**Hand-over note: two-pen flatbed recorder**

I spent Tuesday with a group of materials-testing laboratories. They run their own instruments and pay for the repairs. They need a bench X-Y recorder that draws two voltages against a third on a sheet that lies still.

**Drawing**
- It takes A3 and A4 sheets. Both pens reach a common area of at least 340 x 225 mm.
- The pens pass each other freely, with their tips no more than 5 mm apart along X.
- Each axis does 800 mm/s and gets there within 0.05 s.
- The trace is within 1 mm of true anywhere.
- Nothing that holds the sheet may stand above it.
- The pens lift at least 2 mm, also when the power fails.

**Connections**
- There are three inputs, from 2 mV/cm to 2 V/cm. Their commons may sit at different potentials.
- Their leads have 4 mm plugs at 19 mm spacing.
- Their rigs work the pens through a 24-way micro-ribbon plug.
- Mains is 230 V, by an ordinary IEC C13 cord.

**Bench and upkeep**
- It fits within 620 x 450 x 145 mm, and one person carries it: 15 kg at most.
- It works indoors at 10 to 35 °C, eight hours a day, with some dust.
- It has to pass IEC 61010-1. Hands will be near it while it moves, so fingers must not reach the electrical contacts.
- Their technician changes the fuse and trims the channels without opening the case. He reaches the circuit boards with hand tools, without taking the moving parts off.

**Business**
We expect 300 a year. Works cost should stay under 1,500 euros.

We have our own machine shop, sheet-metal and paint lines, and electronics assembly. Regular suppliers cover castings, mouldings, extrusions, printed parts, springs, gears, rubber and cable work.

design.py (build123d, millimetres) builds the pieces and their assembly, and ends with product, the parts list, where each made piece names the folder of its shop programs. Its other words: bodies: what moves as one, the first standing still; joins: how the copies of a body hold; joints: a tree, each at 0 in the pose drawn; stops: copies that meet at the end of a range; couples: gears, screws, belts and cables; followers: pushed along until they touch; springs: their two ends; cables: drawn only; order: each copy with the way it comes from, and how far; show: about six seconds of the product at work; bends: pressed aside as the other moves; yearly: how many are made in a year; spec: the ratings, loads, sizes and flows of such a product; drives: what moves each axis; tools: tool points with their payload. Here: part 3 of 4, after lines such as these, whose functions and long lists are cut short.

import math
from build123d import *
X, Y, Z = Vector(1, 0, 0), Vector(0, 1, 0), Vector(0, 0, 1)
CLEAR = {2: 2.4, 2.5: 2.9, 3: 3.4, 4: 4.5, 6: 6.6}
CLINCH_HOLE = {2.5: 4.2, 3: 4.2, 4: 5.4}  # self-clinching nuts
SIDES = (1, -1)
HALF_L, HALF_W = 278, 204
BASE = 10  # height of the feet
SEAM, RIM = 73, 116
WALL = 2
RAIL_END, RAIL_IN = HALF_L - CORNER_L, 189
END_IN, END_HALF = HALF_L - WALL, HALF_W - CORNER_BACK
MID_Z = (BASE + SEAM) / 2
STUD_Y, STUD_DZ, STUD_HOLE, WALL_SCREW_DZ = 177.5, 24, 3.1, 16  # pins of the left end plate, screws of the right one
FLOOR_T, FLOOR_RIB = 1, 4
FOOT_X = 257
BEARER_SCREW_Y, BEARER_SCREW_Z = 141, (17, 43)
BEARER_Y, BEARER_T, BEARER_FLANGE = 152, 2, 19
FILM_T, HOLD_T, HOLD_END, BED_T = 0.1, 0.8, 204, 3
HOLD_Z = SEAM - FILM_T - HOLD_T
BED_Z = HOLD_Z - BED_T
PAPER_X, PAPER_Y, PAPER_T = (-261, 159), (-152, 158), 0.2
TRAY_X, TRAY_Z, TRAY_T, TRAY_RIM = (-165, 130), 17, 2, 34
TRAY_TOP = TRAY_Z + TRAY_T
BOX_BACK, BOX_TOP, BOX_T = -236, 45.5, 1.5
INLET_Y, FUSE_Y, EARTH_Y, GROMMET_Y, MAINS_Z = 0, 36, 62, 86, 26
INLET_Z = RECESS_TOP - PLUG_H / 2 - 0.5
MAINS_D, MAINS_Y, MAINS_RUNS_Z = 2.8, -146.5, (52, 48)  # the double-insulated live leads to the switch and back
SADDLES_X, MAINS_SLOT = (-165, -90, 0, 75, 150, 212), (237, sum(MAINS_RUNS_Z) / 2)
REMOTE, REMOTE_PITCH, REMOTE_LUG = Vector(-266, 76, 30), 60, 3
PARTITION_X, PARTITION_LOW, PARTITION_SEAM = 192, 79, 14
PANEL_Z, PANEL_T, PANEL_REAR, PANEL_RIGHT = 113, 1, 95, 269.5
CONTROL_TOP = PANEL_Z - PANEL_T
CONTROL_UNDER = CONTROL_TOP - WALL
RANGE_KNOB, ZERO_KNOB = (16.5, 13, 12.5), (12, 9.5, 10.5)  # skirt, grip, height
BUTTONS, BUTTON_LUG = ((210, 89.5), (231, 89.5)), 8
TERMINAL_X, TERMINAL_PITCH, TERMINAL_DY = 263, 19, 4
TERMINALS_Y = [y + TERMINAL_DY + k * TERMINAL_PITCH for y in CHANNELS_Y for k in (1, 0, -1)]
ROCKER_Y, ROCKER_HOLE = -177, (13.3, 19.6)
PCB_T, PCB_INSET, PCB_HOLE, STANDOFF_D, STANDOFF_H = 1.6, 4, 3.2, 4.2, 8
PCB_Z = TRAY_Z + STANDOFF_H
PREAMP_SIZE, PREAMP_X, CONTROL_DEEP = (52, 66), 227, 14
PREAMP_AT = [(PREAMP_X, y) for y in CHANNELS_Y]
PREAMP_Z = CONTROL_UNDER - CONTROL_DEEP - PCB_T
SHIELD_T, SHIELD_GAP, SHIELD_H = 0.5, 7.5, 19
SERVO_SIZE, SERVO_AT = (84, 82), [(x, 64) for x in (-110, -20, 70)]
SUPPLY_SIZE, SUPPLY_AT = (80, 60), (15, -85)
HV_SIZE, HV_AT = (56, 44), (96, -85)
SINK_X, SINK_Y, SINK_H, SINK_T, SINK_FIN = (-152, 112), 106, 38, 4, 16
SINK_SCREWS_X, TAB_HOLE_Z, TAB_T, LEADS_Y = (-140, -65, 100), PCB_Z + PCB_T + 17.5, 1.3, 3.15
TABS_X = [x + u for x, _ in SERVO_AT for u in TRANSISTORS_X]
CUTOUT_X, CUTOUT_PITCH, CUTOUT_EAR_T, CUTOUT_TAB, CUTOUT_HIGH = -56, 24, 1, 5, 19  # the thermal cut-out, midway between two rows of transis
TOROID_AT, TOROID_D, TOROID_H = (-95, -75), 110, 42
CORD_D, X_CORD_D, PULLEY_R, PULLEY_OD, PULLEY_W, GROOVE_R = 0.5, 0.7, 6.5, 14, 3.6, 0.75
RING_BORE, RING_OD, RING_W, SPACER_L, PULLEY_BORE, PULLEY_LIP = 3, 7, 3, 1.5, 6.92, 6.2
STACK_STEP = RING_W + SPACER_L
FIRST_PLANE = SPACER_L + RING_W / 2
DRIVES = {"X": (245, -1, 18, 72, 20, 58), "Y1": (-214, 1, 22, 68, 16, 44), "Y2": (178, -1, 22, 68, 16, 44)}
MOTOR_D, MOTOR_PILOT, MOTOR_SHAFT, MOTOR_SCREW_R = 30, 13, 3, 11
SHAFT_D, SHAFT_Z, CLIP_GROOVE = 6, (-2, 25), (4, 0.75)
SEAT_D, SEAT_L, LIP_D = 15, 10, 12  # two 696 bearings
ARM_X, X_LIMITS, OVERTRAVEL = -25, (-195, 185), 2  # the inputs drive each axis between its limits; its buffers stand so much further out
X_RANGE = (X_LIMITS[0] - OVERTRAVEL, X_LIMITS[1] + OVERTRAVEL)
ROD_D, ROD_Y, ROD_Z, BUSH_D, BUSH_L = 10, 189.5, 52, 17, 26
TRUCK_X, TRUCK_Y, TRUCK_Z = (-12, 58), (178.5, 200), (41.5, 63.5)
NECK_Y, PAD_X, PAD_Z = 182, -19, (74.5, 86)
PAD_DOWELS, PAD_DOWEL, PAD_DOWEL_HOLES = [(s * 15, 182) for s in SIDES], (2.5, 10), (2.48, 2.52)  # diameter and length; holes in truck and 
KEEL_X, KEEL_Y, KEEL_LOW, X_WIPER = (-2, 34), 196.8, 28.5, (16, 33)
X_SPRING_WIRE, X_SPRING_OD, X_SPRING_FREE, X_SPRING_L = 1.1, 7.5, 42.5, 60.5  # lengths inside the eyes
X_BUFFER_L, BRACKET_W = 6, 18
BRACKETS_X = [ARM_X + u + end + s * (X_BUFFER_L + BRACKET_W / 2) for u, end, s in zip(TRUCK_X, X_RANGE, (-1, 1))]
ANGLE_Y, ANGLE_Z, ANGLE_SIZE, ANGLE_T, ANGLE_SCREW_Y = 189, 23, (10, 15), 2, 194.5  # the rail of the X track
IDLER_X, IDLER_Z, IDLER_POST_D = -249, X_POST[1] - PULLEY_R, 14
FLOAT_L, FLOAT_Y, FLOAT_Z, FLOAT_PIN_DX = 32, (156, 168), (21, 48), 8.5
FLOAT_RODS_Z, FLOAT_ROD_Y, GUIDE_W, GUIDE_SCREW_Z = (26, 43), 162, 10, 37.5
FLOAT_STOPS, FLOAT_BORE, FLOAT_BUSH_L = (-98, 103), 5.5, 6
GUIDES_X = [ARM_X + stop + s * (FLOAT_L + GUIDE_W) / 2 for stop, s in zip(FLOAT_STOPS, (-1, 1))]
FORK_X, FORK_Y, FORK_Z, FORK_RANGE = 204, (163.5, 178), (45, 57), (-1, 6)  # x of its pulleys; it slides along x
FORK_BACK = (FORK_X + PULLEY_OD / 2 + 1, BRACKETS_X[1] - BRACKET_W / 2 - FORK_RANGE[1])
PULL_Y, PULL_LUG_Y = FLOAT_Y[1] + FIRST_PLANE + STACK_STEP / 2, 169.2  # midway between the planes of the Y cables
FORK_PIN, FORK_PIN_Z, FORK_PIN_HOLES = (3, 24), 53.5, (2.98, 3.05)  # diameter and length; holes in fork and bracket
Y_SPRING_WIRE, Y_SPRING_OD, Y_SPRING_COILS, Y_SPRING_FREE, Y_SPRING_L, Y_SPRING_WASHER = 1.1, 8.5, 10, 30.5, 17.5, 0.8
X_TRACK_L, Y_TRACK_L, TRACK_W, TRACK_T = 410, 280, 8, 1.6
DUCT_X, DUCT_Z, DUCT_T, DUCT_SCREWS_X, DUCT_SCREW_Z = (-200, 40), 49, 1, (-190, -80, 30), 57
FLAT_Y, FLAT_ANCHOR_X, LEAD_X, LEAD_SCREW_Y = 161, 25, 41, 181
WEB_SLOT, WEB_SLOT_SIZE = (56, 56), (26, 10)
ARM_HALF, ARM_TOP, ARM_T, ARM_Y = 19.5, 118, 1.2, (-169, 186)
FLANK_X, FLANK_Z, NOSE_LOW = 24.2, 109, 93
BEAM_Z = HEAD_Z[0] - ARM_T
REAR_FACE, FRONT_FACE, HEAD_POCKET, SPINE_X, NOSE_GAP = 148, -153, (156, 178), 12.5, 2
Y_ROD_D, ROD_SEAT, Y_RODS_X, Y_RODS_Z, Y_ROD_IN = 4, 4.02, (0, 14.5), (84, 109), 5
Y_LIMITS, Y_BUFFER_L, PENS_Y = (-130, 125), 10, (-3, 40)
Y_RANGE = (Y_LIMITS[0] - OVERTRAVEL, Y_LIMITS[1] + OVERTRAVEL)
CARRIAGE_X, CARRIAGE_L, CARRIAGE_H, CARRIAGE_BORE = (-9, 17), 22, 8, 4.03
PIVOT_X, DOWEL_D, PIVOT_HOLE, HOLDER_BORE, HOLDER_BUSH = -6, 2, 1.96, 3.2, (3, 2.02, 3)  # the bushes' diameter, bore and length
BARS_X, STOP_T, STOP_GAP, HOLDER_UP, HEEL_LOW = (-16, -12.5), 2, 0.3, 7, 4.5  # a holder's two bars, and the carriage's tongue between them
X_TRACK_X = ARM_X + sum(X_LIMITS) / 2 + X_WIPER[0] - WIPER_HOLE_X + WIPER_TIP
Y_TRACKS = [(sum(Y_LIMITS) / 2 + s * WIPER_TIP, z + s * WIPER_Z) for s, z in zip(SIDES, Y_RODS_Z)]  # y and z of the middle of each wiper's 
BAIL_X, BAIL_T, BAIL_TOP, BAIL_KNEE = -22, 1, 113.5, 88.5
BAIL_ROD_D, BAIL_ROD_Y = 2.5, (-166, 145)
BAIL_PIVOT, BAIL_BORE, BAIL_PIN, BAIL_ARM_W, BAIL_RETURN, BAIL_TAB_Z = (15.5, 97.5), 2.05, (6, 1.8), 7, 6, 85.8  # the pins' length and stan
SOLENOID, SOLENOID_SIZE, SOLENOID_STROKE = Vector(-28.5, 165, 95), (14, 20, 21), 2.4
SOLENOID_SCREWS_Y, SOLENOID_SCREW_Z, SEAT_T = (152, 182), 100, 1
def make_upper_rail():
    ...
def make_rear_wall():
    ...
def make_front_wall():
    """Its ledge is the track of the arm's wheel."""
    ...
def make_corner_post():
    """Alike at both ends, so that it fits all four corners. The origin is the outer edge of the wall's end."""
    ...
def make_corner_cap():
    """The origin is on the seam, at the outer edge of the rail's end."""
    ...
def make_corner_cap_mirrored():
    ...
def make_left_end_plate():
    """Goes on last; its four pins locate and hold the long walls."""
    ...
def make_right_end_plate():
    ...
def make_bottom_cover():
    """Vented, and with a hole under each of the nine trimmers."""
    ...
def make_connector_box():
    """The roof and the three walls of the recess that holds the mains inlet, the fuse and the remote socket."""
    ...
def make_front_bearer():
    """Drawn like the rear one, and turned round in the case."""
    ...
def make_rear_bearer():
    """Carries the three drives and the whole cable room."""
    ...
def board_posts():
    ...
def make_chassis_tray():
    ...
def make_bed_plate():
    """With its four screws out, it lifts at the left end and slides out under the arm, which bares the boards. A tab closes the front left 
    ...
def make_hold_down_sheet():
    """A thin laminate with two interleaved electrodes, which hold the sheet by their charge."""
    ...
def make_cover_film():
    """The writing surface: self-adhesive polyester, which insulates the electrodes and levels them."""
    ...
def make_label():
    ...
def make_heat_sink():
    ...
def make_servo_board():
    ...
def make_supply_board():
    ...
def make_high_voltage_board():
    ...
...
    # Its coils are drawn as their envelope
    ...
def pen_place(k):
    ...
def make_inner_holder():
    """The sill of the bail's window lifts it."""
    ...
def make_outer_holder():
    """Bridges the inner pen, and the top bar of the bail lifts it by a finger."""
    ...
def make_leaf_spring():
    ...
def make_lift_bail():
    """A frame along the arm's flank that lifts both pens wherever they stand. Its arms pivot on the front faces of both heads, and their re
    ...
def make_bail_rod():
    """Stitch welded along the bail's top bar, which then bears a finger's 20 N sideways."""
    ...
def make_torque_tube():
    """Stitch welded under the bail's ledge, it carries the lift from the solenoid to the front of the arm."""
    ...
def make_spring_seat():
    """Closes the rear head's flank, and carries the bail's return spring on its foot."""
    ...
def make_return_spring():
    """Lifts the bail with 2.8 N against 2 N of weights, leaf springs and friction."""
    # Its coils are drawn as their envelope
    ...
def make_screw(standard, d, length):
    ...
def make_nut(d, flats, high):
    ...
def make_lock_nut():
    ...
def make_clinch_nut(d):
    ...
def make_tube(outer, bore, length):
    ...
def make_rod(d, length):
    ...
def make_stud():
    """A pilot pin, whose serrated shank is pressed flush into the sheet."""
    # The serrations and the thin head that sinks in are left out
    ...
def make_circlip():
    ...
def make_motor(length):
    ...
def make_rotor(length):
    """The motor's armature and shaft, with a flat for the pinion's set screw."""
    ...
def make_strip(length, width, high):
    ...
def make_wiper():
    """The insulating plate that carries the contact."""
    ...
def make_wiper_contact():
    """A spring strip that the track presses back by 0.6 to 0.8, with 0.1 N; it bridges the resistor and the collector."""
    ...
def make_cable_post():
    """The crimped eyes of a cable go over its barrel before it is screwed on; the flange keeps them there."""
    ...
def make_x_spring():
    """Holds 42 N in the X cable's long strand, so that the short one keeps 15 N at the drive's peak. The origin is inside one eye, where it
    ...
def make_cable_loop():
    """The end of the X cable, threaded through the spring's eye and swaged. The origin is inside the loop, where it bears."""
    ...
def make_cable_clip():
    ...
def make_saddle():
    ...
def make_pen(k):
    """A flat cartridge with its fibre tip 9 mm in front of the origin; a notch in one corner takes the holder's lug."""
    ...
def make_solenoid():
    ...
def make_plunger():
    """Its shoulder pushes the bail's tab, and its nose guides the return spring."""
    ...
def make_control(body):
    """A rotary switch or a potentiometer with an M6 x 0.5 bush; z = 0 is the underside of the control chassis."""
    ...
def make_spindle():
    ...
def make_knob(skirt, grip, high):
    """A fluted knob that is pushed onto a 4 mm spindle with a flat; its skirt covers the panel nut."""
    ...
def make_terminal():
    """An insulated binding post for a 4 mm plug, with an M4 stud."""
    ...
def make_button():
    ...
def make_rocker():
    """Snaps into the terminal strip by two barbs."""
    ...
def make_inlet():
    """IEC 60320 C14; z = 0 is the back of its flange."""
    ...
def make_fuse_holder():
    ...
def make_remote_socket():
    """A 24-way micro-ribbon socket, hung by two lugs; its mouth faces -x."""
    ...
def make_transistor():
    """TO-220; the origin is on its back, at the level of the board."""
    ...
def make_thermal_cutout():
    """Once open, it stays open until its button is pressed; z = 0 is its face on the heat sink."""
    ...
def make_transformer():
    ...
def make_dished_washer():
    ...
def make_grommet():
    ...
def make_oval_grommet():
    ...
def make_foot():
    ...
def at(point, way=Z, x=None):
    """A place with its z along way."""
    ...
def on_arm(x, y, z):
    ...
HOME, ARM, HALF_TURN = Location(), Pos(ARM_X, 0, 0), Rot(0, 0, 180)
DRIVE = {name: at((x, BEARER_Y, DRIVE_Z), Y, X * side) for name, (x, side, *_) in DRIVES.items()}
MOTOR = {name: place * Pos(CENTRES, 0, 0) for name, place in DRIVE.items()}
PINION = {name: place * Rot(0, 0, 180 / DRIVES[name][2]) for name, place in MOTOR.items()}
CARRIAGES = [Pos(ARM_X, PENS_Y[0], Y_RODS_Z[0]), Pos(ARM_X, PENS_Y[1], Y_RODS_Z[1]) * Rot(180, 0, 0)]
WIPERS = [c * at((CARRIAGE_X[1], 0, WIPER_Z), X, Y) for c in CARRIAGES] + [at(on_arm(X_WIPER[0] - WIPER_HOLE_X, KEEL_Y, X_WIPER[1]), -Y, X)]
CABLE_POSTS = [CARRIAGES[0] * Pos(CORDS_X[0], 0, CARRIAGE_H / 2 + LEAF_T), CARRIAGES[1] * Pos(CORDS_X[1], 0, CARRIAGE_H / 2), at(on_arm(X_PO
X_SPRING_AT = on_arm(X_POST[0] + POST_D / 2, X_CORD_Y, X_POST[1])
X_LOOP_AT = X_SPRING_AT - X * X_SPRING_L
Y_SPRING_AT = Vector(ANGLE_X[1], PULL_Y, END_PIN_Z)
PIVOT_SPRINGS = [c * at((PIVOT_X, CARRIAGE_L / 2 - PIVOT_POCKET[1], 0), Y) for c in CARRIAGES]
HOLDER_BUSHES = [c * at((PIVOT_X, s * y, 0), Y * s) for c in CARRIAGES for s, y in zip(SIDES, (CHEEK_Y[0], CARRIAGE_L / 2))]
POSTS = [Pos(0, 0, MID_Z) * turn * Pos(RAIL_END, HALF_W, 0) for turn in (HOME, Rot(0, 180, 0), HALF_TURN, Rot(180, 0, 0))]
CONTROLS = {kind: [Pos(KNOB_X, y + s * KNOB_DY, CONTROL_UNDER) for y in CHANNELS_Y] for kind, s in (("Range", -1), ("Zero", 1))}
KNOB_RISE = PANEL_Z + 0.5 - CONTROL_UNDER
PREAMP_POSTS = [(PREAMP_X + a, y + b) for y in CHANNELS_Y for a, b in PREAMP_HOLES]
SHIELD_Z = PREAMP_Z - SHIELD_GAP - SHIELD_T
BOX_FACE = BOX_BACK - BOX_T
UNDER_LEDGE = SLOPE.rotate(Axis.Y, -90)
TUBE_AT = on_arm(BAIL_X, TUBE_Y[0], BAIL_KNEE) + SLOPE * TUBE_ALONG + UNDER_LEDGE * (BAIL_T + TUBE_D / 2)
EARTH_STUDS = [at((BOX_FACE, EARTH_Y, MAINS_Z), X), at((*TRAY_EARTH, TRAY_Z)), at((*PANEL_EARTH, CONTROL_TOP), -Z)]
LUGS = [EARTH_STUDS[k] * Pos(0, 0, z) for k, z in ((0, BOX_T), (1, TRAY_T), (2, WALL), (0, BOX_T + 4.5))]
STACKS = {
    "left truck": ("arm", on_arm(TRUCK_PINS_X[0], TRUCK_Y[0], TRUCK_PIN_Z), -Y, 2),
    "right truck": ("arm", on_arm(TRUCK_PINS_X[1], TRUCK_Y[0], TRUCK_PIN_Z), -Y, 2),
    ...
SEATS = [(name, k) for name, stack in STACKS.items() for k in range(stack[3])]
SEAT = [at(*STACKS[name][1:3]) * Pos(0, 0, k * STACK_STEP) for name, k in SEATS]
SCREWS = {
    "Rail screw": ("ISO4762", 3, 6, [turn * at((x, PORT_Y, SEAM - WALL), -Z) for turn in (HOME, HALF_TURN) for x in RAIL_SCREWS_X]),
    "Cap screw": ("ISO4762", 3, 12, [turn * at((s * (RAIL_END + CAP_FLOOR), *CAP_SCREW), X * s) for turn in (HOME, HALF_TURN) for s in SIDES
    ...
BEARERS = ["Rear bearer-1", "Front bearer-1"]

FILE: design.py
CLINCHED = [
    ("End screw", range(8), WALL + BEARER_T, [name for name in BEARERS for _ in SIDES] * 2), ("Foot screw", range(4), 3 + FLOOR_T + BEARER_T, BEARERS * 2),
    ("Tray screw", range(6), TRAY_T + BEARER_T, ["Chassis tray-1"] * 6), ("Floor screw", (2, 5), FLOOR_T + BEARER_T, BEARERS),
    ("Inlet screw", range(2), 3 + BOX_T, ["Connector box-1"] * 2), ("Socket screw", range(2), BOX_TOP - REMOTE.Z + REMOTE_LUG, ["Connector box-1"] * 2),
    ("Housing screw", (3, 4), 2 * WALL, ["Plain cover-1"] * 2), ("Box screw", range(2), WALL + BOX_T, ["Connector box-1"] * 2),
    ("Partition screw", range(3), 2 * WALL, ["Control chassis-1"] * 3),
]
CLINCH_NUTS = {d: [(SCREWS[name][3][k] * Pos(0, 0, -grip) * Rot(180, 0, 0), carrier) for name, which, grip, carriers in CLINCHED if SCREWS[name][1] == d
                   for k, carrier in zip(which, carriers)] for d in CLINCH_HOLE}
ROD_L, FLOAT_ROD_L = BRACKETS_X[1] - BRACKETS_X[0] + BRACKET_W, GUIDES_X[1] - GUIDES_X[0] + GUIDE_W
Y_ROD_L = REAR_FACE - FRONT_FACE + 2 * Y_ROD_IN


def each(places, piece):
    return [place * piece for place in places]


def screws(name):
    *size, places = SCREWS[name]
    return each(places, make_screw(*size))


def clinch_nuts(d):
    return each([place for place, _ in CLINCH_NUTS[d]], make_clinch_nut(d))


if __name__ == "__main__":
    assembly = Compound(children=[
        *each([HOME, HALF_TURN], make_upper_rail()),  # Upper rail
        HOME * make_rear_wall(),  # Rear wall-1
        HALF_TURN * make_front_wall(),  # Front wall-1
        *each(POSTS, make_corner_post()),  # Corner post
        *each([turn * Pos(RAIL_END, HALF_W, SEAM) for turn in (HOME, HALF_TURN)], make_corner_cap()),  # Corner cap
        *each([turn * Pos(-RAIL_END, HALF_W, SEAM) for turn in (HOME, HALF_TURN)], make_corner_cap_mirrored()),  # Corner cap mirrored
        Pos(-HALF_L, 0, 0) * make_left_end_plate(),  # Left end plate-1
        Pos(END_IN, 0, 0) * make_right_end_plate(),  # Right end plate-1
        *each([at((-HALF_L, s * STUD_Y, MID_Z + k * STUD_DZ), X) for s in SIDES for k in SIDES], make_stud()),  # Stud
        Pos(0, 0, BASE) * make_bottom_cover(),  # Bottom cover-1
        *each([Pos(a * FOOT_X, b * BEARER_SCREW_Y, BASE) for a in SIDES for b in SIDES], make_foot()),  # Foot
        HOME * make_connector_box(),  # Connector box-1
        at((BOX_FACE, INLET_Y, INLET_Z), -X, -Y) * make_inlet(),  # Mains inlet-1
        at((BOX_FACE, FUSE_Y, MAINS_Z), -X, -Y) * make_fuse_holder(),  # Fuse holder-1
        at((BOX_BACK, FUSE_Y, MAINS_Z), X) * make_nut(12, 14, 3),  # Fuse nut-1
        *each(EARTH_STUDS, make_rod(4, 12)),  # Earth stud
        *each(LUGS, make_tube(9, 4.3, 0.8)),  # Earth lug
        *each([place * Pos(0, 0, 0.8) for place in LUGS], make_tube(8, 4.3, 0.5)),  # Toothed washer
        *each([place * Pos(0, 0, 1.3) for place in LUGS], make_nut(4, 7, 3.2)),  # Earth nut
        at((BOX_FACE, GROMMET_Y, MAINS_Z), X) * make_grommet(),  # Grommet-1
        Pos(REMOTE) * make_remote_socket(),  # Remote socket-1
        HOME * make_rear_bearer(),  # Rear bearer-1
        HALF_TURN * make_front_bearer(),  # Front bearer-1
        *each([Pos(WEB_SLOT[0], 0, WEB_SLOT[1]), Pos(MAINS_SLOT[0], 0, MAINS_SLOT[1]) * HALF_TURN], make_oval_grommet()),  # Oval grommet
        *each([Pos(x, BEARER_T - BEARER_Y, sum(MAINS_RUNS_Z) / 2) for x in SADDLES_X], make_saddle()),  # Wire saddle
        HOME * make_chassis_tray(),  # Chassis tray-1
        Pos(0, 0, BED_Z) * make_bed_plate(),  # Bed plate-1
        *each([place * Pos(0, 0, -0.5) for place in SCREWS["Bed screw"][3]], make_tube(6, 2.7, 0.5)),  # Bed washer
        Pos(0, 0, HOLD_Z) * make_hold_down_sheet(),  # Hold-down sheet-1
        Pos(0, 0, SEAM - FILM_T) * make_cover_film(),  # Cover film-1
        Pos(0, 0, SEAM) * make_label(),  # Label-1
        Pos(sum(PAPER_X) / 2, sum(PAPER_Y) / 2, SEAM) * make_strip(PAPER_X[1] - PAPER_X[0], PAPER_Y[1] - PAPER_Y[0], PAPER_T),  # Chart sheet-1
        *each([Pos(*p, TRAY_Z) for p in board_posts()], make_tube(STANDOFF_D, 3, STANDOFF_H)),  # Standoff
        Pos(0, SINK_Y, TRAY_TOP) * make_heat_sink(),  # Heat sink-1
        at((CUTOUT_X, SINK_Y, TAB_HOLE_Z), -Y, X) * make_thermal_cutout(),  # Thermal cut-out-1
        *each([Pos(*p, PCB_Z) for p in SERVO_AT], make_servo_board()),  # Servo board
        *each([Pos(x, SINK_Y, PCB_Z + PCB_T) for x in TABS_X[::2]], make_transistor()),  # NPN transistor
        *each([Pos(x, SINK_Y, PCB_Z + PCB_T) for x in TABS_X[1::2]], make_transistor()),  # PNP transistor
        Pos(*SUPPLY_AT, PCB_Z) * make_supply_board(),  # Supply board-1
        Pos(*HV_AT, PCB_Z) * make_high_voltage_board(),  # High-voltage board-1
        Pos(*TOROID_AT, TRAY_TOP) * make_transformer(),  # Transformer-1
        Pos(*TOROID_AT, TRAY_TOP) * make_tube(12, CLEAR[6], TOROID_H - 5),  # Transformer sleeve-1
        Pos(*TOROID_AT, TRAY_TOP + TOROID_H) * make_dished_washer(),  # Dished washer-1
        Pos(*TOROID_AT, TRAY_TOP + TOROID_H - 3.5) * make_lock_nut(),  # Transformer nut-1
        HOME * make_plain_cover(),  # Plain cover-1
        Pos(PARTITION_X, 0, 0) * make_partition(),  # Partition-1
        HOME * make_control_chassis(),  # Control chassis-1
        Pos(0, 0, CONTROL_TOP) * make_control_panel(),  # Control panel-1
        HOME * make_terminal_strip(),  # Terminal strip-1
        *each([Pos(TERMINAL_X, y, RIM) for k, y in enumerate(TERMINALS_Y) if k % 3 < 2], make_terminal()),  # Red terminal
        *each([Pos(TERMINAL_X, y, RIM) for y in TERMINALS_Y[2::3]], make_terminal()),  # Black terminal
        *each([at((TERMINAL_X, y, CONTROL_UNDER), -Z) for y in TERMINALS_Y], make_tube(9, 4.3, 0.8)),  # Terminal washer
        *each([at((TERMINAL_X, y, CONTROL_UNDER - 0.8), -Z) for y in TERMINALS_Y], make_nut(4, 7, 3.2)),  # Terminal nut
        Pos(TERMINAL_X, ROCKER_Y, RIM) * make_rocker(),  # Mains switch-1
        *each([Pos(*p, CONTROL_UNDER) for p in BUTTONS], make_button()),  # Button
        *each(CONTROLS["Range"], make_control(19)),  # Range switch
        *each(CONTROLS["Range"], make_spindle()),  # Range spindle
        *each(CONTROLS["Zero"], make_control(13)),  # Zero potentiometer
        *each(CONTROLS["Zero"], make_spindle()),  # Zero spindle
        *each([place * Pos(0, 0, PANEL_Z - CONTROL_UNDER) for place in CONTROLS["Range"] + CONTROLS["Zero"]], make_nut(6, 8, 2)),  # Panel nut
        *each([place * Pos(0, 0, KNOB_RISE) for place in CONTROLS["Range"]], make_knob(*RANGE_KNOB)),  # Range knob
        *each([place * Pos(0, 0, KNOB_RISE) for place in CONTROLS["Zero"]], make_knob(*ZERO_KNOB)),  # Zero knob
        *each([place * Pos(0, 0, KNOB_RISE + RANGE_KNOB[2] - 1.5) for place in CONTROLS["Range"]], make_rod(RANGE_KNOB[1] - 2.35, 1.9)),  # Range cap
        *each([place * Pos(0, 0, KNOB_RISE + ZERO_KNOB[2] - 1.5) for place in CONTROLS["Zero"]], make_rod(ZERO_KNOB[1] - 2.35, 1.9)),  # Zero cap
        *each([Pos(*p, PREAMP_Z) for p in PREAMP_AT], make_preamplifier_board()),  # Preamplifier board
        *each([Pos(*p, SHIELD_Z) for p in PREAMP_AT], make_guard_shield()),  # Guard shield
        *each([at((*p, CONTROL_TOP), -Z) for p in PREAMP_POSTS], make_tube(STANDOFF_D, 3, WALL + CONTROL_DEEP)),  # Long standoff
        *each([Pos(REMOTE + (0, s * REMOTE_PITCH / 2, 0)) for s in SIDES], make_tube(6, 3.2, BOX_TOP - BOX_T - REMOTE.Z)),  # Long spacer
        *each([Pos(*p, SHIELD_Z + SHIELD_T) for p in PREAMP_POSTS], make_tube(6, 3.2, SHIELD_GAP)),  # Short spacer
        *each(DRIVE.values(), make_motor_block()),  # Motor block
        *each([place * Pos(0, 0, z) for place in DRIVE.values() for z in (SEAT_L / 2, 0)], make_tube(SEAT_D, 9.4, SEAT_L / 2)),  # Capstan outer ring
        *each([place * Pos(0, 0, z) for place in DRIVE.values() for z in (SEAT_L / 2, 0)], make_tube(8.9, SHAFT_D, SEAT_L / 2)),  # Capstan inner ring
        *each(DRIVE.values(), make_capstan_shaft()),  # Capstan shaft
        *each([place * Pos(0, 0, -0.72) * Rot(0, 0, 90) for place in DRIVE.values()], make_circlip()),  # Circlip
        DRIVE["X"] * make_x_capstan(),  # X capstan-1
        *each([DRIVE["Y1"], DRIVE["Y2"]], make_y_capstan()),  # Y capstan
        DRIVE["X"] * make_x_gear(),  # X gear-1
        *each([DRIVE["Y1"], DRIVE["Y2"]], make_y_gear()),  # Y gear
        PINION["X"] * make_x_pinion(),  # X pinion-1
        *each([PINION["Y1"], PINION["Y2"]], make_y_pinion()),  # Y pinion
        MOTOR["X"] * make_motor(DRIVES["X"][5]),  # X motor-1
        *each([MOTOR["Y1"], MOTOR["Y2"]], make_motor(DRIVES["Y1"][5])),  # Y motor
        PINION["X"] * make_rotor(DRIVES["X"][5]),  # X rotor-1
        *each([PINION["Y1"], PINION["Y2"]], make_rotor(DRIVES["Y1"][5])),  # Y rotor
        *each([at(*stack[1:3]) for stack in STACKS.values() if stack[3] == 2], make_long_pin()),  # Long pin
        *each([at(*stack[1:3]) for stack in STACKS.values() if stack[3] == 1], make_short_pin()),  # Short pin
        *each(SEAT, make_tube(4.3, RING_BORE + 0.05, SPACER_L)),  # Ring spacer
        *each([place * Pos(0, 0, SPACER_L) for place in SEAT], make_tube(4.3, RING_BORE, RING_W)),  # Inner ring
        *each([place * Pos(0, 0, SPACER_L) for place in SEAT], make_tube(RING_OD, 4.4, RING_W)),  # Outer ring
        *each([place * Pos(0, 0, FIRST_PLANE) for place in SEAT[:-1]], make_pulley()),  # Pulley
        SEAT[-1] * Pos(0, 0, FIRST_PLANE) * make_wheel(),  # Wheel-1
        at((IDLER_X, BEARER_Y, IDLER_Z), Y) * make_idler_post(),  # Idler post-1
        at((IDLER_X, BEARER_Y - BEARER_T, IDLER_Z), -Y) * make_tube(9, 4.3, 0.8),  # Tension washer-1
        Pos(BRACKETS_X[0], 0, 0) * make_rod_bracket(),  # Rod bracket-1
        Pos(BRACKETS_X[1], 0, 0) * make_tension_bracket(),  # Tension bracket-1

        HOME * make_tension_fork(),  # Tension fork-1
        at((FORK_BACK[0], PULL_Y, FORK_PIN_Z), X) * make_rod(*FORK_PIN),  # Fork pin-1
        at(Y_SPRING_AT, X) * make_tension_spring(),  # Tension spring-1
        at(Y_SPRING_AT + X * Y_SPRING_L, X) * make_tube(9, 3.2, Y_SPRING_WASHER),  # Spring washer-1
        *each([place * Pos(0, 0, -0.5) for place in SCREWS["Bracket screw"][3]], make_tube(7, 3.2, 0.5)),  # Bracket washer
        at((BRACKETS_X[0] - BRACKET_W / 2, ROD_Y, ROD_Z), X) * make_rod(ROD_D, ROD_L),  # X rod-1
        *each([at((x + s * BRACKET_W / 2, ROD_Y, ROD_Z), X * s) for x, s in zip(BRACKETS_X, SIDES)], make_tube(17, ROD_D - 0.3, X_BUFFER_L)),  # X buffer
        ARM * make_floating_block(),  # Floating block-1
        *each([at(on_arm(s * FLOAT_L / 2, FLOAT_ROD_Y, z), X * -s) for s in SIDES for z in FLOAT_RODS_Z], make_tube(FLOAT_BORE, Y_ROD_D + 0.08, FLOAT_BUSH_L)),  # Block bush
        *each([Pos(x, 0, 0) for x in GUIDES_X], make_guide_post()),  # Guide post
        *each([at((GUIDES_X[0] - GUIDE_W / 2, FLOAT_ROD_Y, z), X) for z in FLOAT_RODS_Z], make_rod(Y_ROD_D, FLOAT_ROD_L)),  # Block rod
        Pos(0, ANGLE_Y, ANGLE_Z) * make_track_rail(),  # Track rail-1
        at((X_TRACK_X, ANGLE_Y + ANGLE_T, X_WIPER[1]), Y, X) * make_strip(X_TRACK_L, TRACK_W, TRACK_T),  # X track-1
        HOME * make_cable_duct(),  # Cable duct-1
        *each([Pos(FLAT_ANCHOR_X, FLAT_Y, DUCT_Z + DUCT_T), Pos(on_arm(LEAD_X, FLAT_Y, TRUCK_Z[1] + DUCT_T))], make_cable_clip()),  # Cable clip
        ARM * make_truck(),  # Truck-1
        *each([at(on_arm(x, ROD_Y, ROD_Z), X * s) for x, s in zip(TRUCK_X, SIDES)], make_tube(BUSH_D, ROD_D + 0.03, BUSH_L)),  # Ball bushing
        *each([Pos(on_arm(*p, PAD_Z[1] - PAD_DOWEL[1] / 2)) for p in PAD_DOWELS], make_rod(*PAD_DOWEL)),  # Head dowel
        at(X_SPRING_AT, -X, Z) * make_x_spring(),  # X spring-1
        at(X_LOOP_AT, -X, Z) * make_cable_loop(),  # Cable loop-1
        ARM * Pos(0, 0, TRUCK_Z[1]) * make_lead_bracket(),  # Lead bracket-1
        ARM * make_arm_beam(),  # Arm beam-1
        ARM * make_arm_cover(),  # Arm cover-1
        ARM * make_rear_head(),  # Rear head-1
        ARM * make_front_head(),  # Front head-1
        ARM * make_keeper(),  # Keeper-1
        *each([at(on_arm(x, FRONT_FACE - Y_ROD_IN, z), Y) for z in Y_RODS_Z for x in Y_RODS_X], make_rod(Y_ROD_D, Y_ROD_L)),  # Y rod
        *each([at(on_arm(0, y, z), Y * s) for y, s in ((REAR_FACE, -1), (FRONT_FACE, 1)) for z in Y_RODS_Z], make_tube(6.5, Y_ROD_D - 0.15, Y_BUFFER_L)),  # Y buffer
        *each([at(on_arm(FLANK_X - ARM_T, *p), -X, Y) for p in Y_TRACKS], make_strip(Y_TRACK_L, TRACK_W, TRACK_T)),  # Y track
        *each(CARRIAGES, make_pen_carriage()),  # Pen carriage
        *each(WIPERS, make_wiper()),  # Wiper
        *each(WIPERS, make_wiper_contact()),  # Wiper contact
        *each(CABLE_POSTS, make_cable_post()),  # Cable post
        Pos(ARM_X, PENS_Y[0], 0) * make_inner_holder(),  # Inner holder-1
        Pos(ARM_X, PENS_Y[1], 0) * make_outer_holder(),  # Outer holder-1
        *each([at(on_arm(PIVOT_X, y - 14, z), Y) for y, z in zip(PENS_Y, Y_RODS_Z)], make_rod(DOWEL_D, 28)),  # Holder pin
        *each(HOLDER_BUSHES, make_tube(*HOLDER_BUSH)),  # Holder bush
        *each(PIVOT_SPRINGS, make_pivot_spring()),  # Pivot spring
        *each([Pos(ARM_X, y, z + CARRIAGE_H / 2) for y, z in zip(PENS_Y, Y_RODS_Z)], make_leaf_spring()),  # Leaf spring
        Pos(ARM_X, PENS_Y[0], 0) * pen_place(0) * make_pen(0),  # Orange pen-1
        Pos(ARM_X, PENS_Y[1], 0) * pen_place(1) * make_pen(1),  # Pale pen-1
        ARM * make_lift_bail(),  # Lift bail-1
        at(TUBE_AT, Y) * make_torque_tube(),  # Torque tube-1
        at(on_arm(BAIL_X - BAIL_ROD_D / 2, BAIL_ROD_Y[0], BAIL_TOP - BAIL_ROD_D / 2), Y) * make_bail_rod(),  # Bail rod-1
        *each([at(on_arm(BAIL_PIVOT[0], y - BAIL_PIN[1], BAIL_PIVOT[1]), Y) for y in (REAR_FACE, ARM_Y[0])], make_rod(DOWEL_D, BAIL_PIN[0])),  # Bail pin
        ARM * make_spring_seat(),  # Spring seat-1
        Pos(on_arm(SOLENOID.X, SOLENOID.Y, BEAM_Z + SEAT_T)) * make_return_spring(),  # Return spring-1
        ARM * Pos(SOLENOID) * make_solenoid(),  # Solenoid-1
        ARM * Pos(SOLENOID) * make_plunger(),  # Plunger-1
        *clinch_nuts(2.5),  # Clinch nut M2.5
        *clinch_nuts(3),  # Clinch nut M3
        *clinch_nuts(4),  # Clinch nut M4
        *screws("Rail screw"),  # Rail screw
        *screws("Cap screw"),  # Cap screw
        *screws("Post screw"),  # Post screw
        *screws("End screw"),  # End screw
        *screws("Wall screw"),  # Wall screw
        *screws("Box screw"),  # Box screw
        *screws("Housing screw"),  # Housing screw
        *screws("Partition screw"),  # Partition screw
        *screws("Floor screw"),  # Floor screw
        *screws("Foot screw"),  # Foot screw
        *screws("Tray screw"),  # Tray screw
        *screws("Bed screw"),  # Bed screw
        *screws("Board screw"),  # Board screw
        *screws("Sink screw"),  # Sink screw
        *screws("Transistor screw"),  # Transistor screw
        *screws("Cut-out screw"),  # Cut-out screw
        *screws("Transformer bolt"),  # Transformer bolt
        *screws("Inlet screw"),  # Inlet screw
        *screws("Socket screw"),  # Socket screw
        *screws("Shield screw"),  # Shield screw
        *screws("Button screw"),  # Button screw
        *screws("Block screw"),  # Block screw
        *screws("Motor screw"),  # Motor screw
        *screws("Pinion screw"),  # Pinion screw
        *screws("Bracket screw"),  # Bracket screw
        *screws("Rod screw"),  # Rod screw
        *screws("Rod set screw"),  # Rod set screw
        *screws("Angle screw"),  # Angle screw
        *screws("Fork screw"),  # Fork screw
        *screws("Guide screw"),  # Guide screw
        *screws("Tension screw"),  # Tension screw
        *screws("Duct screw"),  # Duct screw
        *screws("Clip screw"),  # Clip screw
        *screws("Head screw"),  # Head screw
        *screws("Beam screw"),  # Beam screw
        *screws("Keeper screw"),  # Keeper screw
        *screws("Cover screw"),  # Cover screw
        *screws("Solenoid screw"),  # Solenoid screw
        *screws("Spring peg"),  # Spring peg
        *screws("Cable screw"),  # Cable screw
        *screws("Lug screw"),  # Lug screw
        *screws("Wiper screw"),  # Wiper screw
        *screws("Keel screw"),  # Keel screw
        *screws("Leaf screw"),  # Leaf screw
    ])


# ---------------------------------------------------------------- the product

GREEN, DARK, BRIGHT, BLACK = "#7c9a6c paint", "black paint", "aluminium", "black plastic"
EXTRUDED, SHEET, MILLED, STEEL, ACETAL = "aluminium 6063-T6", "aluminium 5052-H32", "aluminium 6061-T6", "galvanised steel DX51D", "acetal (POM)"
# The paint of the case is masked under screw heads and on mating faces, so that its covers are bonded to the earthed chassis.
MADE = {
    "Upper rail": (EXTRUDED, GREEN), "Rear wall": (EXTRUDED, GREEN), "Front wall": (EXTRUDED, GREEN), "Corner post": (EXTRUDED, GREEN),
    "Corner cap": (MILLED, GREEN), "Corner cap mirrored": (MILLED, GREEN), "Left end plate": (SHEET, GREEN), "Right end plate": (SHEET, GREEN),
    "Bottom cover": ("steel DC01", GREEN), "Connector box": ("steel DC01", "#4d6642 paint"), "Rear bearer": (STEEL, "zinc steel"), "Front bearer": (STEEL, "zinc steel"),
    "Chassis tray": (SHEET, BRIGHT), "Bed plate": (SHEET, BRIGHT), "Hold-down sheet": ("FR4", "#55733f plastic"), "Label": ("PET", "#2f4a5e plastic"),
    "Heat sink": (EXTRUDED, DARK), "Servo board": ("FR4", "green plastic"), "Supply board": ("FR4", "green plastic"),
    "High-voltage board": ("FR4", "green plastic"), "Preamplifier board": ("FR4", "green plastic"), "Guard shield": ("steel DC01", "tin"),
    "Plain cover": (SHEET, GREEN), "Partition": (SHEET, GREEN), "Control chassis": (SHEET, BRIGHT), "Control panel": (SHEET, "#8fa392 paint"), "Terminal strip": (EXTRUDED, GREEN),
    "Motor block": (MILLED, BRIGHT), "Capstan shaft": ("stainless steel 303", "stainless steel"), "X capstan": (MILLED, BRIGHT), "Y capstan": (MILLED, BRIGHT),
    "X gear": (ACETAL, "white plastic"), "Y gear": (ACETAL, "white plastic"), "X pinion": ("brass C360", "brass"), "Y pinion": ("brass C360", "brass"),
    "Long pin": ("stainless steel 420", "stainless steel"), "Short pin": ("stainless steel 420", "stainless steel"), "Pulley": (ACETAL, BLACK), "Wheel": (ACETAL, BLACK),
    "Idler post": (MILLED, BRIGHT), "Rod bracket": (MILLED, DARK), "Floating block": (MILLED, BRIGHT), "Guide post": (MILLED, BRIGHT),
    "Cable duct": (SHEET, BRIGHT), "Truck": ("aluminium 7075-T6", DARK), "Lead bracket": (SHEET, BRIGHT),
    "Arm beam": (EXTRUDED, "#3f5a33 paint"), "Arm cover": (SHEET, GREEN), "Rear head": (MILLED, DARK), "Front head": (MILLED, GREEN),
    "Keeper": ("stainless steel 304", "stainless steel"), "Pen carriage": (ACETAL, BLACK), "Inner holder": ("PA12", "white plastic"), "Outer holder": ("PA12", "#b4bfa6 plastic"),
    "Leaf spring": ("stainless spring steel 301", "stainless steel"), "Lift bail": ("steel DC01", GREEN), "Spring seat": ("steel DC01", DARK), "Return spring": ("stainless steel 304", "stainless steel"),
    "Torque tube": ("mild steel S235", GREEN), "Bail rod": ("mild steel S235", GREEN), "Cover film": ("PET", "#55733f plastic"), "Track rail": (EXTRUDED, BRIGHT),
    "Tension bracket": (MILLED, DARK), "Tension fork": (MILLED, BRIGHT), "Tension spring": ("spring steel", "steel"), "Pivot spring": ("stainless steel 304", "stainless steel"),
}


def bought(name, finish, grams, material, **more):
    return {"bought": name, "finish": finish, "grams": grams, "material": material, **more}


def thread(male, d, pitch, z0, z1, x=0, y=0):
    return {"male": male, "d": d, "pitch": pitch, "from": [x, y, z0], "to": [x, y, z1]}


X_MOTOR, Y_MOTOR = "DC servomotor 24 V 20 W, 4.5 ohm, 30 x 58", "DC servomotor 24 V 12 W, 9 ohm, 30 x 44"
MOTOR_THREADS = [thread(False, 3, 0.5, 0, -6.5, 0, s * MOTOR_SCREW_R) for s in SIDES]
RANGE_SWITCH, ZERO_POT, LIFT_MAGNET = "rotary switch, 12 steps, with detent", "cermet potentiometer 10k, with friction brake", "push solenoid 24 V 3 W"
WIPER, BEARING = "potentiometer wiper with spring contact", "shielded miniature ball bearing 683ZZ, 3 x 7 x 3"
BUSH, STUD_M4 = [thread(True, 6, 0.5, 0, 6)], [thread(True, 4, 0.7, -5.8, -13)]
pieces = {name: {"folder": name.lower().replace(" ", "_").replace("-", "_"), "material": material, "finish": finish} for name, (material, finish) in MADE.items()}
pieces["Leaf spring"]["flexible"] = True
pieces |= {name: {"bought": f"{standard} M{d}x{length}"} for name, (standard, d, length, _) in SCREWS.items()}
for name in ("End screw", "Wall screw", "Cap screw", "Box screw", "Partition screw", "Housing screw", "Solenoid screw"):
    pieces[name]["finish"] = "blackened steel"
pieces |= {f"Clinch nut M{d}": {"bought": f"CLINCH M{d}"} for d in CLINCH_HOLE}
pieces |= {
    "Shield screw": bought("nylon pan head screw M3 x 16", "white plastic", 0.2, "PA6", threads=[thread(True, 3, 0.5, 0, -16)]),
    "Stud": bought("self-clinching pilot pin 3 x 8", GREEN, 0.45, "stainless steel 304"), "Standoff": {"bought": "STANDOFF M3x8"}, "Long standoff": {"bought": "STANDOFF M3x16"},
    "Earth stud": {"bought": "STUD M4x12"}, "Earth nut": {"bought": "ISO4032 M4"}, "Earth lug": bought("ring terminal M4 for 1 mm2", "tin", 0.3, "copper"),
    "Toothed washer": bought("toothed lock washer DIN 6798 A 4.3", "zinc steel", 0.14, "steel"),
    "Grommet": bought("cable grommet 4 x 7", "black rubber", 0.3, "rubber"), "Foot": bought("rubber foot 20 x 10 with steel washer", "black rubber", 4, "rubber"),
    "Oval grommet": bought("oval cable grommet 26 x 10", "black rubber", 0.6, "rubber"), "Wire saddle": bought("self-adhesive wire saddle 7 x 3", "white plastic", 0.4, "PA6 V0"),
    "Mains inlet": bought("mains inlet IEC 60320 C14, 250 V 10 A", BLACK, 12, "PA6-GF30 V0"),
    "Fuse holder": bought("panel fuse holder with fuse 5 x 20, T 2 A 250 V", BLACK, 7, "PA6-GF30 V0", threads=[thread(True, 12, 1, 0, -9)]),
    "Fuse nut": bought("panel nut M12 x 1", BLACK, 0.5, "PA6", threads=[thread(False, 12, 1, 0, 3)]),
    "Remote socket": bought("micro-ribbon socket, 24 ways", "#6d7a70 plastic", 20, "PBT-GF30"),
    "Chart sheet": bought("chart paper 420 x 310", "white paper", 10, "card", prop=True),
    "NPN transistor": bought("Darlington transistor TIP122, 100 V 5 A, with insulating pad and bush", BLACK, 2, "epoxy"),
    "PNP transistor": bought("Darlington transistor TIP127, 100 V 5 A, with insulating pad and bush", BLACK, 2, "epoxy"),
    "Transformer": bought("toroidal transformer 230 V 160 VA, 4 x 18 V, with electrostatic screen and thermal fuse", "#3a3126 plastic", 1750, "steel"),
    "Transformer sleeve": bought("aluminium spacer 12 x 6.6 x 37", BRIGHT, 8, "aluminium"),
    "Thermal cut-out": bought("thermal cut-out 250 V 10 A, with manual reset and insulated receptacles", BLACK, 6, "PBT-GF30"),
    "Dished washer": bought("toroid mounting dish 84, with rubber pad", "zinc steel", 62, "steel"), "Transformer nut": {"bought": "ISO7040 M6"},
    "Red terminal": bought("insulated binding post 4 mm, red", "#e0431c plastic", 5, "brass", threads=STUD_M4),
    "Black terminal": bought("insulated binding post 4 mm, black", BLACK, 5, "brass", threads=STUD_M4),
    "Terminal washer": {"bought": "NYLON M4"}, "Terminal nut": {"bought": "ISO4032 M4"},
    "Mains switch": bought("snap-in rocker switch 250 V 6 A", "#26361f plastic", 5, "PA6 V0"),
    "Button": bought("latching push-button switch 30 V 0.5 A", "white plastic", 2, "PA6"),
    "Range switch": bought(RANGE_SWITCH, "grey plastic", 12, "PA6-GF30", threads=BUSH), "Range spindle": bought(RANGE_SWITCH, "steel", 2, "steel"),
    "Zero potentiometer": bought(ZERO_POT, "blue plastic", 7, "PA6-GF30", threads=BUSH), "Zero spindle": bought(ZERO_POT, "steel", 2, "steel"),
    "Panel nut": bought("panel nut M6 x 0.5", "nickel", 0.5, "brass", threads=[thread(False, 6, 0.5, 0, 2)]),
    "Range knob": bought("instrument knob 13 with skirt", BLACK, 2, "ABS"), "Zero knob": bought("instrument knob 9.5 with skirt", BLACK, 1, "ABS"),
    "Range cap": bought("knob cap 10.6", "#77866d plastic", 0.2, "ABS"), "Zero cap": bought("knob cap 7.1", "#77866d plastic", 0.1, "ABS"),
    "Long spacer": bought("nylon spacer 6 x 3.2 x 14", "white plastic", 0.3, "PA6"), "Short spacer": bought("nylon spacer 6 x 3.2 x 7.5", "white plastic", 0.2, "PA6"),
    "Capstan outer ring": {"bought": "BEARING 696"}, "Capstan inner ring": {"bought": "BEARING 696"}, "Circlip": {"bought": "DIN6799 4"},
    "X motor": bought(X_MOTOR, "steel", 145, "steel", threads=MOTOR_THREADS), "X rotor": bought(X_MOTOR, "steel", 40, "steel"),
    "Y motor": bought(Y_MOTOR, "steel", 108, "steel", threads=MOTOR_THREADS), "Y rotor": bought(Y_MOTOR, "steel", 27, "steel"),
    "Inner ring": bought(BEARING, "steel", 0.15, "steel"), "Outer ring": bought(BEARING, "steel", 0.35, "steel"),
    "Ring spacer": bought("bearing spacer 3 x 4.3 x 1.5", "brass", 0.1, "brass"),
    "Tension washer": {"bought": "ISO7089 M4"}, "Bracket washer": {"bought": "ISO7089 M3"}, "Bed washer": {"bought": "ISO7089 M2.5"},
    "X rod": bought(f"hardened and ground shaft 10 h6 x {ROD_L:g}", "steel", 307, "hardened shaft steel"),
    "Y rod": bought(f"ground stainless shaft 4 h6 x {Y_ROD_L:g}", "blackened steel", 30, "stainless steel 420"),
    "Block rod": bought(f"ground stainless shaft 4 h6 x {FLOAT_ROD_L:g}", "steel", 24, "stainless steel 420"),
    "Ball bushing": bought("linear ball bushing KH1026", "steel", 14, "steel"), "Block bush": bought("polymer plain bush 4 x 5.5 x 6", "grey plastic", 0.1, "PA6"),
    "X buffer": bought("rubber buffer ring 17 x 9.7 x 6, 70 Shore A", "black rubber", 1.1, "rubber"), "Y buffer": bought("polyurethane buffer sleeve 6.5 x 3.85 x 10, 90 Shore A", "black rubber", 0.25, "TPU"),
    "X track": bought("conductive plastic potentiometer track 5k, 400 mm active, self-adhesive", "#33291c plastic", 10, "FR4"),
    "Y track": bought("conductive plastic potentiometer track 5k, 268 mm active, self-adhesive", "#33291c plastic", 7, "FR4"),
    "Wiper": bought(WIPER, "grey plastic", 0.15, "PBT-GF30"), "Wiper contact": bought(WIPER, "brass", 0.04, "phosphor bronze", flexible=True),
    "Cable clip": bought("self-adhesive flat cable clip 11", "grey plastic", 0.3, "PA6"), "Cable post": bought("flanged brass spacer 3.6 x 2.2 x 3, flange 5.6", "brass", 0.25, "brass"),
    "X spring": bought(f"extension spring {X_SPRING_WIRE:g} x {X_SPRING_OD:g} x {X_SPRING_FREE:g} with closed eyes, 2 N/mm, 6 N initial tension", "steel", 4.6, "spring steel"),
    "Cable loop": bought(f"loop of {X_CORD_D:g} steel cable with its swaged sleeve", "steel", 0.1, "steel"),
    "Spring washer": bought("large washer ISO 7093 3.2 x 9 x 0.8", "zinc steel", 0.35, "steel"), "Fork pin": {"bought": "ISO2338 3x24"}, "Head dowel": {"bought": "ISO2338 2.5x10"},
    "Holder pin": bought("ground needle roller 2 x 28", "steel", 0.7, "bearing steel 100Cr6"), "Holder bush": bought("oiled sintered bronze bush 2 x 3 x 3", "bronze", 0.08, "sintered bronze"),
    "Bail pin": bought("half-grooved pin ISO 8745 2 x 6", "steel", 0.15, "steel"),
    "Orange pen": bought("fibre-tip recorder pen, red", "#ee8a5e plastic", 3, "PP"), "Pale pen": bought("fibre-tip recorder pen, blue", "#cfd2c6 plastic", 3, "PP"),
    "Solenoid": bought(LIFT_MAGNET, "black paint", 28, "steel"), "Plunger": bought(LIFT_MAGNET, "blackened steel", 3, "steel"),
}


def some(name, *numbers):
    return [f"{name}-{k}" for k in numbers]


def first(name, count=None):
    """The first count copies of a piece, or all of a screw."""
    return some(name, *range(1, (count or len(SCREWS[name][3])) + 1))


def one(*names):
    return [f"{name}-1" for name in names]


def put(copies, way=None, travel=20):
    return {"put": [copies] if isinstance(copies, str) else copies} | ({} if way is None else {"from": way, "travel": travel})


def led(copy, *path):
    """A step of several straight moves, from the copy's place outward."""
    return {"put": [copy], "path": list(path)}


def group(name, *steps):
    return {"group": name, "steps": list(steps)}


def joint(name, kind, on, moves, point, axis, span=None, **more):
    return {"name": name, "type": kind, "on": on, "moves": moves, "at": point, "axis": axis} | ({"range": span} if span else {}) | more


def paired(a, b, how):
    return [[p, q, how] for p, q in zip(a, b * len(a) if len(b) == 1 else b)]


def clinched(carrier):
    """The steps that press its clinch nuts into a piece."""
    return [put(nut, (place * Pos(Z)).position - place.position, 3) for nut, place, owner in CLINCH_COPIES if owner == carrier]


def earthed(k):
    """The steps that fix one earth lug."""
    return [put(f"{name}-{k}", (LUGS[k - 1] * Pos(Z)).position - LUGS[k - 1].position) for name in ("Earth lug", "Toothed washer", "Earth nut")]


CLINCH_COPIES = [(f"Clinch nut M{d}-{k}", *nut) for d, nuts in CLINCH_NUTS.items() for k, nut in enumerate(nuts, 1)]
HOLDERS, PENS = one("Inner holder", "Outer holder"), one("Orange pen", "Pale pen")
bodies = {
    "frame": one("Rear bearer"),
    "arm": one("Truck", "Lead bracket", "Arm beam", "Arm cover", "Rear head", "Front head", "Keeper", "Spring seat", "Solenoid", "Spring peg", "Return spring", "X spring", "Cable loop", "Lug screw", "Keel screw")
    + first("Ball bushing", 2) + first("Y rod", 4) + first("Y buffer", 4) + first("Y track", 2) + first("Bail pin", 2) + ["Cable clip-2", "Wiper-3", "Wiper contact-3", "Cable post-3"]
    + first("Head dowel", 2) + first("Rod set screw", 8) + [c for name in ("Clip", "Head", "Beam", "Keeper", "Cover", "Solenoid") for c in first(f"{name} screw")],
    "floating block": one("Floating block") + first("Block bush", 4), "bail": one("Lift bail", "Torque tube", "Bail rod"), "plunger": one("Plunger"),
    "tension fork": one("Tension fork", "Fork pin", "Fork screw", "Spring washer"),
}
joints = [
    joint("X", "slide", "frame", "arm", on_arm(0, ROD_Y, ROD_Z), X, X_RANGE),
    joint("floating block", "slide", "frame", "floating block", (ARM_X, FLOAT_ROD_Y, FLOAT_RODS_Z[0]), X, [-x / 2 for x in X_RANGE[::-1]]),
    joint("tension fork", "slide", "frame", "tension fork", (BRACKETS_X[1], PULL_Y, FORK_PIN_Z), X, FORK_RANGE, holds_by="load"),
    joint("pen lift", "slide", "arm", "plunger", on_arm(*SOLENOID), Z, (0, SOLENOID_STROKE)),
    joint("bail", "hinge", "arm", "bail", on_arm(BAIL_PIVOT[0], 0, BAIL_PIVOT[1]), Y, (0, 3.1)),
]
joins = (paired(first("Stud", 4), one("Left end plate"), "press") + paired(first("Head dowel", 2), one("Truck"), "press")
         + paired(first("Standoff", len(board_posts())), one("Chassis tray"), "press") + paired(first("NPN transistor", 6) + first("PNP transistor", 6), some("Servo board", 1, 1, 2, 2, 3, 3) * 2, "solder")
         + paired(first("Range switch", 3), first("Preamplifier board", 3), "solder") + paired(first("Zero potentiometer", 3), first("Preamplifier board", 3), "solder")
         + paired(first("X buffer", 2), one("X rod"), "press") + paired(first("Y buffer", 4), some("Y rod", 1, 3, 1, 3), "press")
         + paired(first("Ball bushing", 2), one("Truck"), "press") + paired(some("Holder bush", 1, 3, 2, 4), HOLDERS * 2, "glue")
         + paired(first("Y track", 2), one("Arm beam"), "glue") + paired(first("Cable clip", 2), one("Cable duct", "Lead bracket"), "glue")
         + paired(first("Bail pin", 2), one("Rear head", "Front head"), "press") + paired(first("Holder pin", 2), first("Pen carriage", 2), "press")
         + paired(PENS, HOLDERS, "press")  # each pen is pinched between two springy cheeks, and pulls out by hand
         + paired(first("Earth stud", 3), one("Connector box", "Chassis tray", "Control chassis"), "press") + paired(first("Long standoff", 6), one("Control chassis"), "press")
         + paired(first("Block bush", 4), one("Floating block"), "press") + paired(first("Wire saddle", len(SADDLES_X)), one("Front bearer"), "glue")
         + [[nut, carrier, "press"] for nut, _, carrier in CLINCH_COPIES]
         + paired(one("Torque tube", "Bail rod"), one("Lift bail"), "weld") + paired(one("Hold-down sheet", "Cover film", "Label"), one("Bed plate", "Hold-down sheet", "Cover film"), "glue")
         + [["Chart sheet-1", "Cover film-1", "rests"], ["X track-1", "Track rail-1", "glue"], ["Mains switch-1", "Terminal strip-1", "snap"],
            ["Fork pin-1", "Tension fork-1", "press"], ["Fork screw-1", "Tension fork-1", "glue"]])  # the screw that sets the spring is locked with thread-locking compound
couples = [{"follows": "floating block", "drive": "X", "ratio": -0.5, "cable": True}]
followers = [{"joint": "bail", "between": ["Lift bail-1", "Plunger-1"], "toward": 1}]
# Powered, the solenoid holds the pens down, as drawn; it needs 1 N at the start of its stroke and 2.8 N at the end.
drives = [{"joint": "pen lift", "by": one("Solenoid", "Plunger"), "rated": 4.5, "peak": 6, "speed": 40}]
groups = []

for k, axis in enumerate(("Y1", "Y2")):
    bodies[f"carriage {k + 1}"] = [f"{name}-{k + 1}" for name in ("Pen carriage", "Wiper", "Wiper contact", "Wiper screw", "Cable post", "Cable screw", "Holder pin", "Pivot spring", "Leaf spring")] + k * one("Leaf screw")
    bodies[f"holder {k + 1}"] = [HOLDERS[k], PENS[k], *some("Holder bush", 2 * k + 1, 2 * k + 2)]
    joints += [joint(axis, "slide", "arm", f"carriage {k + 1}", on_arm(0, PENS_Y[k], Y_RODS_Z[k]), Y, [y - PENS_Y[k] for y in Y_RANGE]),
               joint(f"holder {k + 1}", "hinge", f"carriage {k + 1}", f"holder {k + 1}", on_arm(PIVOT_X, PENS_Y[k], Y_RODS_Z[k]), Y, (0, HOLDER_UP))]
    followers.append({"joint": f"holder {k + 1}", "between": [HOLDERS[k], "Lift bail-1"], "toward": -1})

# X: 45 mN m at 1.13 A and 84 at 2.1 A, through 4:1 on a 20 mm capstan. Y: 27 mN m at 0.77 A and 49 at 1.4 A, through 3.1:1 on 16 mm.
# Gears and pulleys take a sixth. The servo board limits each motor to its peak current, and within half a second to its rated one.
# Springs tension the cables, of nylon-coated steel, to 42 N in X and 12 N in Y, so that no strand goes slack at the peak.
CORDS_D = {"X": X_CORD_D, "Y1": CORD_D, "Y2": CORD_D}
RATINGS = {"X": (14.5, 27, 1000, 1), "Y1": (8.4, 15, 1100, -1), "Y2": (8.4, 15, 1100, -1)}
for k, (axis, (x, side, small, large, barrel, _)) in enumerate(DRIVES.items(), 1):
    motor, rotor, driver, wheel, drum = (f"{axis[0]} {name}-{axis[1:] or 1}" for name in ("motor", "rotor", "pinion", "gear", "capstan"))
    rated, peak, speed, sense = RATINGS[axis]
    rings, shaft, body = (2 * k - 1, 2 * k), f"Capstan shaft-{k}", f"Motor block-{k}"
    bodies[f"{axis} capstan"] = [drum, wheel, shaft, f"Circlip-{k}", *some("Capstan inner ring", *rings)]
    bodies[f"{axis} rotor"] = [rotor, driver, f"Pinion screw-{k}"]
    joints += [joint(f"{axis} capstan", "hinge", "frame", f"{axis} capstan", DRIVE[axis].position, Y), joint(f"{axis} rotor", "hinge", "frame", f"{axis} rotor", MOTOR[axis].position, Y)]
    joins += paired(some("Capstan outer ring", *rings), [body], "press") + paired(some("Capstan inner ring", *rings), [shaft], "press") + paired([shaft, wheel], [drum], "press")
    couples += [{"follows": f"{axis} capstan", "drive": axis, "ratio": sense * 360 / (math.pi * (barrel + CORDS_D[axis])), "cable": True},
                {"follows": f"{axis} rotor", "drive": f"{axis} capstan", "ratio": -large / small, "between": [driver, wheel]}]
    drives.append({"joint": axis, "by": [motor, rotor], "rated": rated, "peak": peak, "speed": speed})
    groups += [group(f"{axis} capstan", put(drum), put(wheel, -Y), put(shaft, -Y, 35)),
               group(f"{axis} motor", put([motor, rotor]), put(driver, Y), put(f"Pinion screw-{k}", (PINION[axis] * Pos(1, 0, 0)).position - MOTOR[axis].position, 8)),
               group(f"{axis} drive", put(body), *[put([f"Capstan outer ring-{j}", f"Capstan inner ring-{j}"], -Y) for j in rings], put(f"@{axis} motor", -Y, 25),
                     put(some("Motor screw", *rings), Y), put(f"@{axis} capstan", Y, 25), put(f"Circlip-{k}", Z * side, 25))]

CARRIERS = ["Truck-1", "Truck-1", "Rear head-1", "Rear head-1", "Front head-1", "Rod bracket-1", "Tension fork-1", "Floating block-1", "Floating block-1", "Idler post-1", "Front head-1"]
for (name, (body, point, way, count)), pin, carrier in zip(STACKS.items(), first("Long pin", 9) + first("Short pin", 2), CARRIERS):
    bodies[body].append(pin)
    joins.append([pin, carrier, "press"])
    steps = [put(pin)]
    for level in reversed(range(count)):
        k = SEATS.index((name, level)) + 1
        sheave, label = ("Wheel-1", name) if name == "wheel" else (f"Pulley-{k}", f"{name} pulley {level + 1}")
        bodies[body] += [f"Ring spacer-{k}", f"Inner ring-{k}"]
        bodies[label] = [sheave, f"Outer ring-{k}"]
        joints.append(joint(label, "hinge", body, label, point + way * (FIRST_PLANE + level * STACK_STEP), way))
        joins += [[f"Inner ring-{k}", pin, "press"], [f"Outer ring-{k}", sheave, "press"]]
        steps += [put([f"Inner ring-{k}", f"Outer ring-{k}"], -way), put(sheave, -way), put(f"Ring spacer-{k}", -way)]
    groups.append(group(f"{name} pin", *steps))

for kind, case, swing in (("Range", "Range switch", 165), ("Zero", "Zero potentiometer", 140)):
    for k, place in enumerate(CONTROLS[kind], 1):
        name, spindle, knob, cap = f"{kind.lower()} knob {k}", f"{kind} spindle-{k}", f"{kind} knob-{k}", f"{kind} cap-{k}"
        bodies[name] = [spindle, knob, cap]
        joints.append(joint(name, "hinge", "frame", name, place.position, Z, (-swing, swing), holds_by=[spindle, f"{case}-{k}"]))
        joins += [[knob, spindle, "press"], [cap, knob, "press"]]

order = groups + [
    *[group(f"servo {k}", put(f"Servo board-{k}"), put(some("NPN transistor", 2 * k - 1, 2 * k) + some("PNP transistor", 2 * k - 1, 2 * k), Z)) for k in (1, 2, 3)],
    *[group(f"preamplifier {k}", put(f"Preamplifier board-{k}"), put([f"Range switch-{k}", f"Range spindle-{k}"], Z), put([f"Zero potentiometer-{k}", f"Zero spindle-{k}"], Z)) for k in (1, 2, 3)],
    group("floating block", put("Floating block-1"), put(some("Block bush", 1, 2), X), put(some("Block bush", 3, 4), -X), put("@left block pin", Y), put("@right block pin", Y), put(first("Block rod", 2), X, 160),
          put("Guide post-1", -X), put("Guide post-2", X), put(some("Rod set screw", 9, 10, 11, 12), Y)),
    group("fork", put("Tension fork-1"), put("Fork pin-1", X, 30), put("@right end pin", Y)),
    group("tensioner", put("Tension bracket-1"), put("@fork", -X, 30), put("Tension spring-1", X), put("Spring washer-1", X), put("Fork screw-1", X, 55)),
    group("track", put("Track rail-1"), put("X track-1", Y)),
    group("truck", put("Truck-1"), put("Ball bushing-1", -X, 35), put("Ball bushing-2", X, 35), put("@left truck pin", -Y), put("@right truck pin", -Y),
          put(first("Head dowel", 2), Z), put(["Wiper-3", "Wiper contact-3"], -Y, 25), put("Keel screw-1", -Y, 25), put("X spring-1", -Z), put("Cable post-3", Y, 30), put("Lug screw-1", Y, 30),
          put("Cable loop-1") | {"in_place": "threaded"}, put("Lead bracket-1", Z), put(first("Clip screw"), Z), put("Cable clip-2", Z), put("X rod-1", X, 300),
          put("X buffer-1", -X, 30), put("X buffer-2", X, 30), put("Rod bracket-1", -X, 30), put("@tensioner", X, 60), put("@track", -Z, 30), put(first("Angle screw"), -Z),
          put(first("Rod screw"), Z), put("@left end pin", -Y)),
    group("idler", put("Idler post-1"), put("@X idler pin", Y)),
    group("tray", put("Chassis tray-1"), *clinched("Chassis tray-1"), put(first("Standoff", len(board_posts())), -Z), put("Earth stud-2", -Z), *earthed(2)),
    group("front bearer", put("Front bearer-1"), *clinched("Front bearer-1"), put("Oval grommet-2", -Y), put(first("Wire saddle", len(SADDLES_X)), Y)),
    group("plain cover", put("Plain cover-1"), *clinched("Plain cover-1")),
    group("bed", put("Bed plate-1"), put("Hold-down sheet-1", Z), put("Cover film-1", Z), put("Label-1", Z)),
    group("bail", put("Lift bail-1"), put("Torque tube-1", UNDER_LEDGE), put("Bail rod-1", -X)),
    *[group(f"carriage {k}", put(f"Pen carriage-{k}"), put([f"Wiper-{k}", f"Wiper contact-{k}"], X), put(f"Wiper screw-{k}", X), put(f"Pivot spring-{k}", Y * SIDES[k - 1])) for k in (1, 2)],
    *[group(f"holder {k}", put(name), put(f"Holder bush-{2 * k - 1}", Y * s), put(f"Holder bush-{2 * k}", Y * -s)) for k, (name, s) in enumerate(zip(HOLDERS, SIDES), 1)],
    group("inner carriage", put("@carriage 1"), put("@holder 1", -X, 30), put("Holder pin-1", -Y, 35), put("Leaf spring-1", Z), put("Cable post-1", Z), put("Cable screw-1", Z)),
    group("outer carriage", put("@carriage 2"), put("Cable post-2", -Z), put("Cable screw-2", -Z)),
    group("rear head", put("Rear head-1"), put("@lower head pin", -X, 40), put("@upper head pin", -X, 40), put("Bail pin-1", -Y)),
    group("front head", put("Front head-1"), put("@front pin", -X, 40), put("@wheel pin", -Y), put("Bail pin-2", -Y)),
    group("spring seat", put("Spring seat-1"), put("Spring peg-1", Z, 45)),
    group("bridge", put("@rear head"), put(first("Y rod", 4), -Y), put(some("Y buffer", 1, 2), -Y, 310), put("@inner carriage", -Y, 180), put("@outer carriage", -Y, 220),
          put(some("Y buffer", 3, 4), -Y), put("@spring seat", -X), put("@front head", -Y), led("@bail", (0, -3, 0), (-70, 0, 0)),
          led("@holder 2", (-4, 0, 0), (0, 0, -4), (-45, 0, 0)), put("Holder pin-2", -Y, 30), put("Leaf spring-2", Z), put("Leaf screw-1", Z),
          put("Return spring-1", -X), put(one("Solenoid", "Plunger"), Z, 40), put(first("Solenoid screw"), -X)),
    group("beam", put("Arm beam-1"), put(first("Y track", 2), -X, 50)),
    group("arm", put("@bridge"), put("@beam", X, 60), put(first("Beam screw"), -Z), put("Keeper-1", -Z), put(first("Keeper screw"), -Z),
          put(first("Rod set screw", 4), -Z), put(some("Rod set screw", 5, 6, 7, 8), Z)),
    *[group(f"{side} wall", put(f"{side.capitalize()} wall-1"), put(f"Upper rail-{k + 1}", Z), put(some("Rail screw", *range(4 * k + 1, 4 * k + 5)), -Z, 70),
            put(f"Corner post-{2 * k + 1}", way), put(some("Post screw", 4 * k + 1, 4 * k + 2), way, 30), put(f"Corner post-{2 * k + 2}", -way), put(some("Post screw", 4 * k + 3, 4 * k + 4), -way, 30),
            put(f"Corner cap-{k + 1}", way), put(f"Cap screw-{2 * k + 1}", way, 30), put(f"Corner cap mirrored-{k + 1}", -way), put(f"Cap screw-{2 * k + 2}", -way, 30))
      for k, (side, way) in enumerate((("rear", X), ("front", -X)))],
    group("left end", put("Connector box-1"), *clinched("Connector box-1"), put("Earth stud-1", -X), *earthed(1), *earthed(4), put("Grommet-1", X), put("Mains inlet-1", -X, 50), put(first("Inlet screw"), -X),
          put("Fuse holder-1", -X, 50), put("Fuse nut-1", X, 30), put(first("Long spacer", 2), -Z, 40), put("Remote socket-1", -Z, 30), put(first("Socket screw"), -Z, 40),
          put("Left end plate-1", -X), put(first("Stud", 4), -X), put(first("Box screw"), -X)),
